**Kick-off: 30-place rotor for the bench microcentrifuge**

Molecular biology labs spin small samples in batches and want more places per run. We need a removable fixed-angle rotor for 30 closed polypropylene tubes of 1.5 or 2.0 mL. Plan for 3,000 a year.

**Tubes.** Body 10.8 mm, rim 13 mm, 39 mm long under the rim, up to 3.75 g full. Part loads run in opposite pairs. Every place must give the same force: at least 18,000 x g at the tube tip at 14,000 rpm, the centrifuge's top speed.

**Shaft.** An upright cone, 18 mm at its base, 50 degrees included, 7.5 mm high. Above it stands an M6 x 1 stud, threaded over its top 8 mm, its tip 20.3 mm above the cone's base. Drive and braking reach 1 N m. Users tighten with a 5 mm hexagon key to 5 N m; allow for 7.5 N m. Nothing loose may fall into the chamber.

**Room, without lid.** 220 mm across, from 12 mm below the cone's base to 55 mm above it. Users lift the rotor by hand: 1.3 kg at most.

**Lid.** It takes our existing twist-lock lid, which lands on a flat ledge inside a 157.5 mm register. Its hollow spigot needs the ring space between 11 and 16 mm diameter, and locks on two opposite 1.5 mm pins, tips 11.4 mm apart, 12.25 mm above the ledge. The joint must hold splashes; aerosol-tight certification is not needed.

**Recognition.** A sensor below reads four 6 x 6 mm magnets on a 53 mm circle, at 0, 70, 180 and 250 degrees, lower ends 0.5 mm below the cone's base.

**Duty and care.** 12,000 runs to top speed, in a chamber at -11 to 40 C. Balance grade G2.5. A leaked sample must stay in the rotor. Labs wash it with neutral detergent, wipe it with 70% ethanol and autoclave it at 121 C for 20 minutes.

# The design

**What 14,000 rpm asks**

Top speed is 1,466 rad/s. For 18,000 x g the tube tip must run at a radius of 82 mm or more. With all its mass counted at 95.6 mm, a full tube pulls with 0.00375 x 1,466² x 0.0956 = 770 N, and there are 30 of them. The rotor's own mass adds to that: a free aluminium ring at 98 mm radius carries 2,810 x 144² = 58 MPa from spinning alone. Strength per kilogram and smooth shapes therefore decide the body. I hold the stress from spinning to a third of yield, about 143 MPa for a 7075-T6 forging.

**One row of thirty, at 45 degrees**

Two rows of 15 would ease the spacing. But an inner row one tube rim further in runs about 9 mm nearer the axis, with 10% less force, and the brief wants every place equal. So all 30 bores share one row at 12 degree pitch. On a circle under about 124 mm the tube rims would touch. I take 133 mm, which leaves 0.9 mm between rims and 3 mm of metal between bores just below their lead-ins.

At 30 degrees to the axis, the same circle puts the tips 7 mm further in and costs about 1,500 x g. At 60 degrees the force rises, but the drill's axis would pass only some 6 mm over the centre post, and its holder would foul the post unless the drill were very long. At 45 degrees it passes 26 mm over. A round tube end then reaches 95.6 mm, or 20,900 x g.

The bores are 11 mm for the 10.8 mm tube and 39.8 mm deep to the nominal drill point. A tube 39 mm long hangs by its rim if its round end has a radius of 4.8 mm or less. Six shallow lines on the floor part the places into fives, which helps to find opposite pairs.

**A hollow skirt instead of a disc**

A solid piece of this outline weighs about 2.8 kg before boring. I keep metal only where it works: a web under the bowl, a centre post, and a conical skirt round the bores that ends in a 7.7 mm nose radius. The wall is 2.2 mm along the bore and 1.66 mm at the corner of its bottom. Steel would nearly triple the body's mass, so it is aluminium 7075-T6.

A sawn blank 200 mm across and 50 mm high weighs 4.4 kg for a body of about 1 kg. At 3,000 a year a die forging is the better start. It needs draft, machining stock and generous radii. Both sides are then turned, and the bores drilled and reamed in a tilted indexing jig.

Bare 7075 pits under salty leaks, and a pit in the thin bore ends could grow until the rotor bursts. So the finished body is anodised, about 0.015 mm thick, and sealed. A rubber plug keeps the coat off the lowest 9 mm of the sleeve's seat, which the sleeve grips, so that they stay to size for the press fit. The bath reaches the seat's root through the post.

A ball-nosed bore bottom would be kinder to the metal, but needs 30 more tilted cuts. I accept a 118 degree drill point, blunted to R0.5. A sharp point would raise the stress there, so the drill's form is an inspection item.

**A steel seat on the shaft cone**

A cone cut straight into the aluminium would be bruised by daily mounting. A hardened 420 stainless sleeve carries it instead, pressed into a 22 mm seat with 0.04 mm nominal interference. The cone's half angle has a tangent of 0.466, so it releases by itself up to a friction of 0.46.

Heat is the difficulty. From 20 to 121 C the aluminium seat grows 0.029 mm more than the steel, while the loosest fit has only 0.022 mm. The sleeve therefore has a 44 mm flange under the web, held up by a screwed ring. In use the shaft clamp presses the body on that flange too.

**A nut that rises out of the way**

The shaft has a stud, so the rotor needs a nut. A loose one could drop into the chamber; this one is captive in the post. The stud enters it by 6 mm. With less lift than that, the nut would hold the rotor off its cone before the thread starts. It has 6.9 mm, from the washer to the retainer above.

With greased friction of 0.1, 5 N m gives 5,000 / (0.16 + 0.1 x 10.2) = 4.2 kN. The hub shrinks in height at speed and some clamp is lost. If 2 kN remains, my estimate for a cold chamber, the cone still holds 2,000 x 7.2 x 0.1 / (0.42 + 0.09) = 2.8 N m against the 1 N m of drive. The nut is hardened 420 stainless; a bought 10.5 x 18 x 1.6 washer keeps its turning collar off the aluminium.

**One ring for the lid and the nut**

The lid needs a 16 mm bore with two pins, and the nut needs a stop. One turned retainer in 304 stainless does both. It screws into the post by an M20 x 1 thread, and its 16 mm bore stops the nut's 18.5 mm collar. Two bought 1.5 x 6 mm hardened dowels are pressed in and staked.

The lid's seal is a 150 x 2 EPDM O-ring in a groove 2.5 mm wide and 1.6 mm deep, just inside the lip. The lid squeezes it 20%, and the groove is 79% full. I estimate 270 N for that, or 135 N a pin. Acting midway along the 2.3 mm that projects, it bends the pin to 135 x 1.15 / 0.331 = 470 MPa, which a hardened dowel of 460 HV, or about 1,480 MPa tensile strength, bears.

**Magnets, sleeve and balance in one ring**

Magnets glued into the web would weaken the body. They sit in a separate 6061-T6 ring, turned from tube, whose recess also holds the sleeve's flange. The ring stands 0.2 mm clear of the web, so its four M4 screws always clamp the flange. The magnets are samarium-cobalt, for the autoclave. Four shallow pockets in its hidden face can be drilled deeper to balance the rotor.

The screw threads are blind, so the bowl cannot leak through them. That limits the threads to 5.6 mm, of which the M4 x 12 screws use 4.5 mm; they are tightened to only 1 N m.

**Order of assembly**

1. Press the sleeve into the body from below.
2. Glue the magnets into the ring, and screw the ring on crosswise.
3. Drop in the washer and the greased nut.
4. Press and stake the pins in the retainer, then screw it in with threadlocker that hand tools can undo.
5. Press the O-ring into its groove.
6. Spin the rotor on its cone, deepen the balancing pockets, refit the ring and lock its screws. Proof-spin with full tubes.

**Check against the brief**

- 30 tubes, equal force, 18,000 x g: met, 20,600 x g at a pointed tip on the bore's axis and 20,900 at a round one.
- Room: met. 196.5 mm across (limit 220), 9 mm below the cone's base (limit 12) and 43.2 mm above it, or 48.6 mm with the nut raised (limit 55).
- Mass: met, about 1.15 kg against 1.3 kg at most. The finger neck under the rim is only 3 mm deep, so grip is to be tested.
- Drive torque of 1 N m: to be tested; the cone holds 2.8 N m if 2 kN of clamp is left at speed.
- Key torque: to be tested. 7.5 N m gives 6.4 kN, or 42 MPa under the nut's collar.
- Nothing loose: the nut is stopped at both ends. Whether the threadlocker keeps the retainer and ring screws in place through autoclaving is to be tested.
- Lid: its sizes are met, with a 157.5 mm register and pin tips 11.4 mm apart, 12.25 mm above the ledge; splash holding is to be tested.
- Recognition: magnet positions met, on a 53 mm circle at 0, 70, 180 and 250 degrees, lower ends 0.5 mm below the cone's base; reading is to be tested.
- Leaks: bores and screw threads are blind, and the post stands above the rim. Containment at speed is to be tested.
- Chamber temperature, washing, ethanol and autoclave: materials chosen for them, to be tested. At 121 C the loosest press fits let go and the ring alone keeps the sleeve seated. The body is anodised against pits from salty leaks; the tests must also show that the coat lasts and that the bare metal under the sleeve stays sound.
- G2.5: to be tested on each rotor; it allows about 2 g mm.
- 12,000 runs: to be tested on anodised bodies, as the coat costs some fatigue strength. I estimate up to 135 MPa from spinning at the bore tips, screw holes and hub seat, and about 165 MPa at the edges of the screw holes once fit and screw stresses are added. The 135 MPa is only 6% under my limit, so a finite-element calculation must confirm it before release.
- 3,000 a year: not costed; forging, turning and jig drilling are chosen for it.

design.py (build123d, millimetres) builds the pieces and their assembly, and ends with product, the parts list, where each made piece names the folder of its shop programs. Its other words: bodies: what moves as one, the first standing still; joins: how the copies of a body hold; joints: a tree, each at 0 in the pose drawn; stops: copies that meet at the end of a range; order: each copy with the way it comes from, and how far; show: about six seconds of the product at work; stands: false if it is held, hung or bolted down; mounted: what a wall, door or bench holds; set: formed after fitting; spins: how it spins; hosted: borne by the machine named in part_of; part_of: the larger machine; yearly: how many are made in a year; spec: the ratings, loads, sizes and flows of such a product; tolerances: datums, sizes and fits that matter, by piece.

FILE: design.py
"""30-place fixed-angle microcentrifuge rotor for 1.5 and 2 mL tubes: 45 degrees, 14,000 rpm."""
from math import cos, radians, sin, tan

from build123d import *


# Tube bores: the rotor hole for 1.5 and 2 mL tubes
PLACES, BORE_ANGLE, MOUTH_R = 30, 45, 66.5
BORE_D, BORE_LEAD = 11, 0.5
BORE_DEPTH = 39.8  # a round-bottomed tube 39 long under its rim seats on the rim
BORE_POINT, BORE_TIP = 118, 0.5
BORE_STRAIGHT = BORE_DEPTH - BORE_D / 2 / tan(radians(BORE_POINT / 2))
SIN, COS, TAN = (f(radians(BORE_ANGLE)) for f in (sin, cos, tan))

# Skirt: a cone round the bores that ends in a round nose, on which the rotor stands on the bench
NOSE, NOSE_ALONG = 7.7, 34
NOSE_R = MOUTH_R + NOSE_ALONG * SIN
MOUTH_Z = NOSE + NOSE_ALONG * COS
SKIRT_R = NOSE_R + NOSE
WEB_Z, WEB_BLEND, DISH_ANGLE = 15, 8, 37  # the underside: a flat web, and a cone down to the nose
NOSE_OUT = (NOSE_R + NOSE * COS, NOSE + NOSE * SIN)
NOSE_IN = (NOSE_R - NOSE * sin(radians(DISH_ANGLE)), NOSE - NOSE * cos(radians(DISH_ANGLE)))

# Rim, with the O-ring that the lid lands on
RIM_R, RIM_Z, RIM_BAND, RIM_ROUND, LEDGE_Z = 80.5, 40.7, 5.5, 1, 38.2
NECK_BLEND = 2.5
GROOVE_R, GROOVE_W, SEAL_CORD = 77.5, 2.5, 2
GROOVE_DEPTH = 1.6  # a lid on the ledge squeezes the cord 20% with 270 N; the groove is then 79% full
SEAL_R = GROOVE_R - GROOVE_W / 2 + SEAL_CORD / 2  # the ring is stretched 1.7% round the groove's inner wall
LIP_R, GROOVE_Z, BAND_Z = GROOVE_R + GROOVE_W / 2, LEDGE_Z - GROOVE_DEPTH, RIM_Z - RIM_BAND

# Bowl and centre post
FLOOR_Z, FLOOR_BLEND, MOUND_R, MOUND_Z = 23.4, 6, 34, 27
POST_D, POST_Z, FOOT_D, FOOT_BLEND = 24, 48.7, 29.5, 2.5
SECTORS, LINE_START, LINE_FROM, LINE_TO, LINE_ROUND, LINE_DEPTH = 6, 18, 34.5, 55, 0.5, 0.15
SEAT_D, SEAT_ROOT, SEAT_Z, GUIDE_D, SHOULDER_Z, CHAMBER_D = 22, 1, 25.5, 10.5, 31.7, 19
EDGE, ROOT = 0.3, 0.5

# Hub sleeve: the seat for the centrifuge's own shaft cone
BOSS_D, BOSS_Z, BOSS_EDGE, CONE_D, CONE_LEAD = 27.5, 9, 1, 18, 0.5
CONE_ANGLE, THROAT_D = 25, 11  # half angle: the cone lets go by itself even when dry, up to a friction of 0.46
CONE_Z = BOSS_Z + (CONE_D - THROAT_D) / 2 / tan(radians(CONE_ANGLE))
FLANGE_D, FLANGE_T = 44, 1.5  # the coding ring holds its edge to the web, also when the fit is hot
FLANGE_EDGE = 0.4  # a chamfer that clears the round corner of the ring's recess
SLEEVE_Z, SHRINK = 25, 0.04  # top end and interference

# Rotor nut: for a 5 mm hexagon key, ISO 2936; 5 N m clamps body and sleeve on the shaft cone with 4.2 kN, 2.9 at top speed
NUT_D, NUT_Z, NUT_TIP_D, NUT_TIP_H, KEY, KEY_DEPTH = 10, 50.7, 8.4, 1.5, 5.05, 6
KEY_LEAD_D, KEY_DRILL_DEPTH = 6, 7.5  # chip room under the socket
STUD_D, STUD_PITCH, STUD_IN = 6, 1, 6  # ISO M6 of the motor shaft, and how far it enters
STUD_DEPTH, STUD_DRILL, STUD_DRILL_DEPTH, STUD_LEAD_D = 9, 5.1, 12, 6.6
COLLAR_D, COLLAR_T, COLLAR_BLEND, PILOT_D, PILOT_L, PILOT_BLEND = 18.5, 2.5, 1, 10, 10, 0.5
WASHER_D, WASHER_BORE, WASHER_T = 18, 10.5, 1.6  # ISO 7092
COLLAR_Z = SHOULDER_Z + WASHER_T

# Retainer: it keeps the nut captive and carries the two pins of the lid's twist lock
CAP_T, CAP_BORE, CAP_TURN = 3.5, 16, 48
SPANNER_D, SPANNER_R, SPANNER_DEPTH = 2, 10, 2
PIN_D, PIN_HOLE, PIN_L, PIN_TIP_R, STAKED_D = 1.5, 1.48, 6, 5.7, 1.1
CAP_THREAD, CAP_PITCH, CAP_L, POST_THREAD_L, RELIEF_D, RELIEF_W = 20, 1, 6, 8, 18.6, 2  # ISO M20 x 1
NUT_LIFT = POST_Z - CAP_L - COLLAR_Z - COLLAR_T  # more than STUD_IN: the rotor sits on its cone while the nut runs on and off

# Coding ring, by which the centrifuge knows the rotor
RING_D, RING_BORE, RING_T = 65, 42, 10.8
RING_GAP = 0.2  # it stands clear of the web, so that its screws always clamp the sleeve's flange
RECESS_D, RECESS_DEPTH = FLANGE_D + 0.04, FLANGE_T - RING_GAP
SCREWS, SCREW_R, SCREW_START = 4, 26.5, 45
SCREW_D, HEAD_D, HEAD_H, CLEAR_D, SINK_D, SINK_DEPTH = 4, 8, 3.1, 4.5, 8.5, 3.5  # M4 pan head, ISO 7045
SCREW_L, TAP_DEPTH, TAP_DRILL, TAP_DRILL_DEPTH = 12, 5.6, 3.3, 7.4  # the drill's point stays 1.4 under the bowl
MAGNET_D, MAGNET_L, MAGNET_PLAY, MAGNET_ANGLES = 6, 6, 0.3, (0, 70, 180, 250)  # opposite pairs
POCKET_D = MAGNET_D + MAGNET_PLAY
TRIMS, TRIM_START, TRIM_DEPTH = 4, 22.5, 1  # balancing pockets: each takes off 18 g mm if drilled on to 9 deep
RING_Z = WEB_Z - RING_GAP - RING_T

UP = (Align.CENTER, Align.CENTER, Align.MIN)
DOWN = (Align.CENTER, Align.CENTER, Align.MAX)


def corners(sketch, *points):
    """The corners of a sketch that lie nearest to the points."""
    return [sketch.vertices().sort_by_distance(p)[0] for p in points]


def slope_r(z):
    """Radius at height z of the face that the bores open on."""
    return MOUTH_R + (z - MOUTH_Z) / TAN


def skirt_r(z):
    """Radius at height z of the skirt's outer cone."""
    return NOSE_OUT[0] - (z - NOSE_OUT[1]) * TAN


def dish_r(z):
    """Radius at height z of the skirt's inner cone."""
    return NOSE_IN[0] - (z - NOSE_IN[1]) / tan(radians(DISH_ANGLE))


def body_section():
    """Half section of the turned body: x is the radius, y the height."""
    web, floor, foot = (dish_r(WEB_Z), WEB_Z), (slope_r(FLOOR_Z), FLOOR_Z), (FOOT_D / 2, MOUND_Z)
    neck = (skirt_r(BAND_Z), BAND_Z)
    with BuildSketch() as section:
        with BuildLine():
            Polyline(NOSE_OUT, neck, (RIM_R, BAND_Z), (RIM_R, RIM_Z), (LIP_R, RIM_Z), (LIP_R, LEDGE_Z),
                     (slope_r(LEDGE_Z), LEDGE_Z), floor, (MOUND_R, FLOOR_Z), foot, (POST_D / 2, POST_Z),
                     (CHAMBER_D / 2, POST_Z), (CHAMBER_D / 2, SHOULDER_Z), (GUIDE_D / 2, SHOULDER_Z),
                     (GUIDE_D / 2, SEAT_Z), (SEAT_D / 2, SEAT_Z), (SEAT_D / 2, WEB_Z), web, NOSE_IN)
            ThreePointArc(NOSE_IN, (NOSE_R, 0), NOSE_OUT)
        make_face()
        fillet(corners(section, web), WEB_BLEND)
        fillet(corners(section, floor), FLOOR_BLEND)
        fillet(corners(section, foot), FOOT_BLEND)
        fillet(corners(section, neck), NECK_BLEND)
        fillet(corners(section, (RIM_R, RIM_Z)), RIM_ROUND)
        fillet(corners(section, (SEAT_D / 2, SEAT_Z)), SEAT_ROOT)
        fillet(corners(section, (CHAMBER_D / 2, SHOULDER_Z)), ROOT)
        chamfer(corners(section, (SEAT_D / 2, WEB_Z)), 2 * EDGE)
        chamfer(corners(section, (LIP_R, RIM_Z), (RIM_R, BAND_Z)), EDGE)
    return section.sketch


def tube_bore():
    """One bore with its lead-in, down from the middle of its mouth."""
    r = BORE_D / 2
    wall = [(r, -BORE_STRAIGHT), (r, -BORE_LEAD), (r + 2 * BORE_LEAD, BORE_LEAD)]
    with BuildPart() as bore:
        with BuildSketch(Plane.XZ) as section:
            Polygon((0, -BORE_DEPTH), *wall, *[(-x, z) for x, z in reversed(wall)], align=None)
            fillet(corners(section, (0, -BORE_DEPTH)), BORE_TIP)
            split(bisect_by=Plane.YZ)
        revolve(axis=Axis.Z)
    return bore.part


def sector_line():
    """One round-bottomed line along x, sunk into the plane z = 0."""
    with BuildPart() as line:
        with BuildSketch(Plane.XZ):
            SlotCenterPoint(((LINE_FROM + LINE_TO) / 2, 0), (LINE_TO, 0), 2 * LINE_ROUND)
            split(bisect_by=Plane.XZ)
        revolve(axis=Axis.X)
    return Pos(0, 0, LINE_ROUND - LINE_DEPTH) * line.part


def make_rotor_body():
    section, bore, line = body_section(), tube_bore(), sector_line()
    with BuildPart() as body:
        with BuildSketch(Plane.XZ):
            add(section)
            with Locations((GROOVE_R, GROOVE_Z)):  # seal groove
                Rectangle(GROOVE_W, RIM_Z - GROOVE_Z, align=(Align.CENTER, Align.MIN), mode=Mode.SUBTRACT)
        revolve(axis=Axis.Z)
        with Locations((0, 0, POST_Z)):  # thread for the retainer
            Cylinder(CAP_THREAD / 2, POST_THREAD_L, align=DOWN, mode=Mode.SUBTRACT)
        with PolarLocations(MOUTH_R, PLACES), Locations(Location((0, 0, MOUTH_Z), (0, -BORE_ANGLE, 0))):
            add(bore, mode=Mode.SUBTRACT)
        with Locations((0, 0, FLOOR_Z)), PolarLocations(0, SECTORS, LINE_START):  # lines that part the places into fives
            add(line, mode=Mode.SUBTRACT)
        with Locations((0, 0, WEB_Z)), PolarLocations(SCREW_R, SCREWS, SCREW_START):
            Cylinder(SCREW_D / 2, TAP_DEPTH, align=UP, mode=Mode.SUBTRACT)
            Cylinder(TAP_DRILL / 2, TAP_DRILL_DEPTH, align=UP, mode=Mode.SUBTRACT)
    return body.part


def sleeve_section():
    seat_r, flange_z = (SEAT_D + SHRINK) / 2, WEB_Z - FLANGE_T
    with BuildSketch() as section:
        Polygon((CONE_D / 2, BOSS_Z), (BOSS_D / 2, BOSS_Z), (BOSS_D / 2, flange_z), (FLANGE_D / 2, flange_z),
                (FLANGE_D / 2, WEB_Z), (seat_r, WEB_Z), (seat_r, SLEEVE_Z - 1), (seat_r - EDGE, SLEEVE_Z),
                (THROAT_D / 2, SLEEVE_Z), (THROAT_D / 2, CONE_Z), align=None)
        chamfer(corners(section, (BOSS_D / 2, BOSS_Z)), BOSS_EDGE)
        chamfer(corners(section, (CONE_D / 2, BOSS_Z)), CONE_LEAD)
        chamfer(corners(section, (FLANGE_D / 2, flange_z)), FLANGE_EDGE)
        fillet(corners(section, (BOSS_D / 2, flange_z), (seat_r, WEB_Z)), ROOT)
    return section.sketch


def make_hub_sleeve():
    section = sleeve_section()
    with BuildPart() as sleeve:
        with BuildSketch(Plane.XZ):
            add(section)
        revolve(axis=Axis.Z)
    return sleeve.part


def nut_section():
    """The nut's outside, from the face of its collar."""
    top = NUT_Z - COLLAR_Z
    with BuildSketch() as section:
        Polygon((0, -PILOT_L), (PILOT_D / 2, -PILOT_L), (PILOT_D / 2, 0), (COLLAR_D / 2, 0), (COLLAR_D / 2, COLLAR_T),
                (NUT_D / 2, COLLAR_T), (NUT_D / 2, top - NUT_TIP_H), (NUT_TIP_D / 2, top), (0, top), align=None)
        fillet(corners(section, (NUT_D / 2, COLLAR_T)), COLLAR_BLEND)
        fillet(corners(section, (PILOT_D / 2, 0)), PILOT_BLEND)
        chamfer(corners(section, (PILOT_D / 2, -PILOT_L), (COLLAR_D / 2, 0), (COLLAR_D / 2, COLLAR_T)), EDGE)
    return section.sketch


def make_rotor_nut():
    section, top = nut_section(), NUT_Z - COLLAR_Z
    with BuildPart() as nut:
        with BuildSketch(Plane.XZ):
            add(section)
        revolve(axis=Axis.Z)
        with Locations(Location((0, 0, -PILOT_L), (180, 0, 0))):
            CounterSinkHole(STUD_D / 2, STUD_LEAD_D / 2, STUD_DEPTH, 90)
            Hole(STUD_DRILL / 2, STUD_DRILL_DEPTH)
        with Locations((0, 0, top)):
            CounterSinkHole(STUD_DRILL / 2, KEY_LEAD_D / 2, KEY_DRILL_DEPTH, 120)
        with BuildSketch(Plane.XY.offset(top)):
            RegularPolygon(KEY / 2, 6, major_radius=False)
        extrude(amount=-KEY_DEPTH, mode=Mode.SUBTRACT)
    return nut.part


def retainer_section():
    """From the face under the flange."""
    with BuildSketch() as section:
        Polygon((CAP_BORE / 2, -CAP_L), (CAP_THREAD / 2, -CAP_L), (CAP_THREAD / 2, -RELIEF_W), (RELIEF_D / 2, -RELIEF_W),
                (RELIEF_D / 2, 0), (POST_D / 2, 0), (POST_D / 2, CAP_T), (CAP_BORE / 2, CAP_T), align=None)
        chamfer(corners(section, (CAP_THREAD / 2, -CAP_L)), 0.7 * CAP_PITCH)
        chamfer(corners(section, (POST_D / 2, CAP_T), (POST_D / 2, 0), (CAP_BORE / 2, CAP_T)), EDGE / 2)
    return section.sketch


def make_retainer(mouth=STAKED_D):
    """The mouths of the cross holes are staked over the ends of the pins."""
    section = retainer_section()
    with BuildPart() as retainer:
        with BuildSketch(Plane.XZ):
            add(section)
        revolve(axis=Axis.Z)
        with Locations((0, 0, CAP_T)), PolarLocations(SPANNER_R, 2, 90):
            Hole(SPANNER_D / 2, SPANNER_DEPTH)
        with Locations(Plane.YZ.shift_origin((0, 0, CAP_T / 2))):
            Cylinder(PIN_HOLE / 2, 2 * (PIN_TIP_R + PIN_L), mode=Mode.SUBTRACT)
            Hole(mouth / 2)
    return retainer.part


def make_coding_ring():
    with BuildPart() as ring:
        Cylinder(RING_D / 2, RING_T, align=UP)
        with Locations((0, 0, RING_T)):
            CounterBoreHole(RING_BORE / 2, RECESS_D / 2, RECESS_DEPTH)
        levels = ring.edges().filter_by(GeomType.CIRCLE).group_by(Axis.Z)
        chamfer(levels[0] + levels[-1], EDGE)
        with Locations(Rot(180, 0, 0)), PolarLocations(SCREW_R, SCREWS, SCREW_START):
            CounterBoreHole(CLEAR_D / 2, SINK_D / 2, SINK_DEPTH)
        with Locations(*[Rot(0, 0, a) * Pos(SCREW_R, 0, RING_T) for a in MAGNET_ANGLES]):
            Hole(POCKET_D / 2, MAGNET_L + MAGNET_PLAY)
        with Locations((0, 0, RING_T)), PolarLocations(SCREW_R, TRIMS, TRIM_START):
            Hole(POCKET_D / 2, TRIM_DEPTH)
    return ring.part


def make_thrust_washer():
    with BuildPart() as washer:
        Cylinder(WASHER_D / 2, WASHER_T, align=UP)
        Hole(WASHER_BORE / 2)
        chamfer(washer.edges().filter_by(GeomType.CIRCLE), EDGE / 2)
    return washer.part


def make_lid_pin():
    with BuildPart() as pin:
        Cylinder(PIN_D / 2, PIN_L, align=UP)
        chamfer(pin.edges().filter_by(GeomType.CIRCLE), PIN_D / 10)
    return pin.part


def make_rim_seal():
    with BuildPart() as seal:
        Torus(SEAL_R, SEAL_CORD / 2)
    return seal.part


def make_ring_screw():
    with BuildPart() as screw:
        Cylinder(HEAD_D / 2, HEAD_H, align=UP)
        fillet(screw.edges().sort_by(Axis.Z)[-1], HEAD_H / 2)
        Cylinder(SCREW_D / 2, SCREW_L, align=DOWN)
        with BuildSketch(Plane.XY.offset(HEAD_H)):  # cross recess
            Rectangle(SCREW_D, 1)
            Rectangle(1, SCREW_D)
        extrude(amount=-2, mode=Mode.SUBTRACT)
    return screw.part


def make_magnet():
    with BuildPart() as magnet:
        Cylinder(MAGNET_D / 2, MAGNET_L, align=UP)
    return magnet.part


if __name__ == "__main__":
    pin, screw, magnet = make_lid_pin(), make_ring_screw(), make_magnet()
    cap = Location((0, 0, POST_Z), (0, 0, CAP_TURN))
    assembly = Compound(children=[
        Location() * make_rotor_body(),  # Rotor body-1
        Location() * make_hub_sleeve(),  # Hub sleeve-1
        Location((0, 0, SHOULDER_Z)) * make_thrust_washer(),  # Thrust washer-1
        Location((0, 0, COLLAR_Z)) * make_rotor_nut(),  # Rotor nut-1
        cap * make_retainer(),  # Retainer-1
        *[cap * p * Location((0, 0, CAP_T / 2), (0, 90, 0)) * pin for p in PolarLocations(PIN_TIP_R, 2)],  # Lid pin
        Location((0, 0, GROOVE_Z + SEAL_CORD / 2)) * make_rim_seal(),  # Rim seal-1
        Location((0, 0, RING_Z)) * make_coding_ring(),  # Coding ring-1
        *[p * Location((0, 0, RING_Z + SINK_DEPTH), (180, 0, 0)) * screw for p in PolarLocations(SCREW_R, SCREWS, SCREW_START)],  # Ring screw
        *[Rot(0, 0, a) * Pos(SCREW_R, 0, RING_Z + RING_T - MAGNET_L - MAGNET_PLAY) * magnet for a in MAGNET_ANGLES],  # Magnet
    ])

NUT_FREE, NUT_OFF = (360 * lift / STUD_PITCH for lift in (NUT_LIFT, STUD_IN))
NUT_SNUG = 10  # degrees from first touch to tight
PIN_WAY = (cos(radians(CAP_TURN)), sin(radians(CAP_TURN)))
PINS = ["Lid pin-1", "Lid pin-2"]
RING_SCREWS = [f"Ring screw-{n + 1}" for n in range(SCREWS)]
MAGNETS = [f"Magnet-{n + 1}" for n in range(len(MAGNET_ANGLES))]
MOUTH, RIM_GRIP, KEY_GRIP = [MOUTH_R, 0, MOUTH_Z], [RIM_R, 0, RIM_Z - RIM_BAND / 2], [KEY / 2, 0, NUT_Z - KEY_DEPTH / 2]
FIT_Z = (WEB_Z + SLEEVE_Z) / 2
WEIGHT = 11.2  # newtons
product = {
    "name": "30-place fixed-angle microcentrifuge rotor",
    "yearly": 3000,
    "part_of": "bench centrifuge",
    "pieces": {
        # Heat treated after forging; anodised last, with a plug where the sleeve grips. Top speed with full tubes adds up to 135 MPa (bore tips, screw holes, sleeve's seat)
        "Rotor body": {"folder": "rotor_body", "material": "aluminium 7075-T6", "finish": "anodised aluminium",
                       "threads": [{"male": False, "d": CAP_THREAD, "pitch": CAP_PITCH, "from": [0, 0, POST_Z], "to": [0, 0, POST_Z - POST_THREAD_L]}]},
        "Hub sleeve": {"folder": "hub_sleeve", "material": "stainless steel 420", "finish": "stainless steel"},
        "Rotor nut": {"folder": "rotor_nut", "material": "stainless steel 420", "finish": "stainless steel"},
        "Retainer": {"folder": "retainer", "material": "stainless steel 304", "finish": "stainless steel", "set": True,
                     "threads": [{"male": True, "d": CAP_THREAD, "pitch": CAP_PITCH, "from": [0, 0, -RELIEF_W], "to": [0, 0, -CAP_L]}]},
        "Coding ring": {"folder": "coding_ring", "material": "aluminium 6061-T6", "finish": "aluminium"},
        "Thrust washer": {"bought": "small washer ISO 7092 10.5 x 18 x 1.6", "material": "stainless steel 304", "finish": "stainless steel"},
        "Lid pin": {"bought": "hardened dowel pin ISO 8734 C1 1.5 x 6", "material": "stainless steel 420", "finish": "stainless steel"},
        "Rim seal": {"bought": "O-ring 150 x 2, 50 Shore A", "material": "rubber EPDM", "finish": "black rubber"},
        "Ring screw": {"bought": "ISO7045 M4x12", "material": "stainless steel 304", "finish": "blackened steel"},
        "Magnet": {"bought": "samarium-cobalt disc magnet 6 x 6", "finish": "steel", "grams": 1.4},
    },
    # The sleeve's fit is H6/s5, so that its upper end stays tight at top speed and 40 C
    "tolerances": {"Rotor body": {"features": [{"at": [SEAT_D / 2, 0, FIT_Z], "size": "H6"}]},
                   "Hub sleeve": {"features": [{"at": [(SEAT_D + SHRINK) / 2, 0, FIT_Z], "size": "js5"}]}},
    "bodies": {"rotor": ["Rotor body-1"], "nut": ["Rotor nut-1"]},
    "joins": [["Rim seal-1", "Rotor body-1", "press"],  # stretched into its groove
              ["Hub sleeve-1", "Rotor body-1", "press"],
              *[[pin, "Retainer-1", "press"] for pin in PINS], *[["Retainer-1", pin, "stake"] for pin in PINS],
              *[[copy, "Rotor body-1", "glue"] for copy in ["Retainer-1", *RING_SCREWS]],  # medium threadlocker for 180 C, which hand tools undo
              *[[magnet, "Coding ring-1", "glue"] for magnet in MAGNETS]],  # heat-proof epoxy
    # The thread is the motor shaft's. Off the shaft the nut slides and turns freely between its stops
    "joints": [{"name": "nut", "type": "screw", "on": "rotor", "moves": "nut", "at": [0, 0, COLLAR_Z], "axis": [0, 0, 1],
                "pitch": STUD_PITCH, "range": [0, NUT_FREE], "hosted": True}],
    "stops": [{"joint": "nut", "at": 0, "between": ["Rotor nut-1", "Thrust washer-1"]},
              {"joint": "nut", "at": NUT_FREE, "between": ["Rotor nut-1", "Retainer-1"]}],
    "spins": {"axis": [0, 0, 1], "at": [0, 0, BOSS_Z]},  # the centrifuge's motor spins it
    "stands": False,  # in use its sleeve is clamped on the motor shaft; taken off, it stands on its skirt
    "mounted": ["Hub sleeve-1"],
    "order": [
        {"put": ["Rotor body-1"]},
        {"put": ["Hub sleeve-1"], "from": [0, 0, -1], "travel": 30},
        {"group": "coding", "steps": [{"put": ["Coding ring-1"]},
                                      {"put": MAGNETS, "from": [0, 0, 1], "travel": 12}]},
        {"put": ["@coding"], "from": [0, 0, -1], "travel": 20},
        {"put": RING_SCREWS, "from": [0, 0, -1], "travel": 25},  # crosswise, to 1 N m
        {"put": ["Thrust washer-1"], "from": [0, 0, 1], "travel": 20},
        {"put": ["Rotor nut-1"], "from": [0, 0, 1], "travel": 28},
        {"group": "cap", "steps": [{"put": ["Retainer-1"]},  # a plug in its bore stops the pins
                                   {"put": ["Lid pin-1"], "from": [*PIN_WAY, 0], "travel": 8},
                                   {"put": ["Lid pin-2"], "from": [-PIN_WAY[0], -PIN_WAY[1], 0], "travel": 8}]},
        {"put": ["@cap"], "from": [0, 0, 1], "travel": 12},
        {"put": ["Rim seal-1"], "from": [0, 0, 1], "travel": 20},
        # Last, the rotor is spun on its cone, the ring's pockets are deepened until it meets G2.5 (2 g mm), and it is proof-spun
        # with full tubes. That takes a balancing machine and a spin pit
    ],
    "show": [{"move": {"nut": NUT_OFF}, "seconds": 1.2}, {"move": {"nut": 0}, "seconds": 1.5}, {"move": {"spin": 1440}, "seconds": 3.3}],
    "spec": {
        "size": [2 * SKIRT_R, 2 * SKIRT_R, POST_Z + CAP_T], "grams": 1150, "rpm": 14000, "rcf": 20800,
        "mates": [["Rotor body-1", "tube 1.5 hole"], ["Rotor body-1", "tube 2 hole"], ["Rotor nut-1", f"M{STUD_D}"]],
        # The sample stays in its tubes; these pieces meet only leaks and washing
        "wetted": ["Rotor body-1", "Rim seal-1", "Retainer-1", "Rotor nut-1", "Thrust washer-1", "Hub sleeve-1", *PINS],
        "meets": ["water", "ethanol", "autoclave"], "range_c": [-11, 121],
        "loads": [{"joint": "nut", "newton_metres": 7.5},
                  {"on": "Rotor body-1", "newtons": 770, "way": [1, 0, 0], "at": [NOSE_R + BORE_D / 2, 0, NOSE]}],  # one full tube at top speed
        "acts": [
            {"act": "lower on the shaft", "mate": "motor shaft cone", "from": 30, "to": 0, "grip": "Rotor body-1", "at": RIM_GRIP,
             "by": ["weight"], "curve": [[30, -WEIGHT], [1, -WEIGHT], [0, 0]], "source": "worked"},
            {"act": "rotor fix", "joint": "nut", "from": NUT_OFF, "to": 0, "grip": "Rotor nut-1", "at": KEY_GRIP, "hold": "Rotor body-1",
             "by": [["Rotor nut-1", "Thrust washer-1"], "grease", "stretch of the motor shaft's stud"],
             "curve": [[NUT_OFF, 10], [NUT_SNUG, 10], [0, 5000]], "source": "worked"},
            {"act": "tube into hole", "mate": "tube 1.5", "from": 38, "to": 0, "grip": "Rotor body-1", "at": MOUTH, "hold": "Rotor body-1",
             "by": ["the tube's wall in the bore"], "curve": [[38, 0.1], [1, 0.3], [0, 2]], "source": "worked"},
            {"act": "rotor lid", "mate": "twist-lock rotor lid", "from": 0, "to": 90, "grip": "Retainer-1", "at": [0, 0, POST_Z + CAP_T], "hold": "Rotor body-1",
             "by": ["the lid's slots on the two pins", "the lid's edge on the O-ring"], "curve": [[0, 20], [50, 40], [80, 800], [86, 500], [90, 1000]], "source": "worked"},
            {"act": "tube from hole", "mate": "tube 1.5", "from": 0, "to": 38, "grip": "Rotor body-1", "at": MOUTH, "hold": "Rotor body-1",
             "by": ["the tube's wall in the bore"], "curve": [[0, 1.5], [2, 0.3], [38, 0.1]], "source": "worked"},
            {"act": "rotor release", "joint": "nut", "from": 0, "to": NUT_OFF, "grip": "Rotor nut-1", "at": KEY_GRIP, "hold": "Rotor body-1",
             "by": [["Rotor nut-1", "Thrust washer-1"], "grease", "stretch of the motor shaft's stud"],
             "curve": [[0, 3700], [NUT_SNUG, 10], [NUT_OFF, 10]], "source": "worked"},
            {"act": "lift", "mate": "motor shaft cone", "from": 0, "to": 30, "grip": "Rotor body-1", "at": RIM_GRIP,
             "by": ["weight"], "curve": [[0, WEIGHT], [30, WEIGHT]], "source": "worked"},
        ],
    },
}
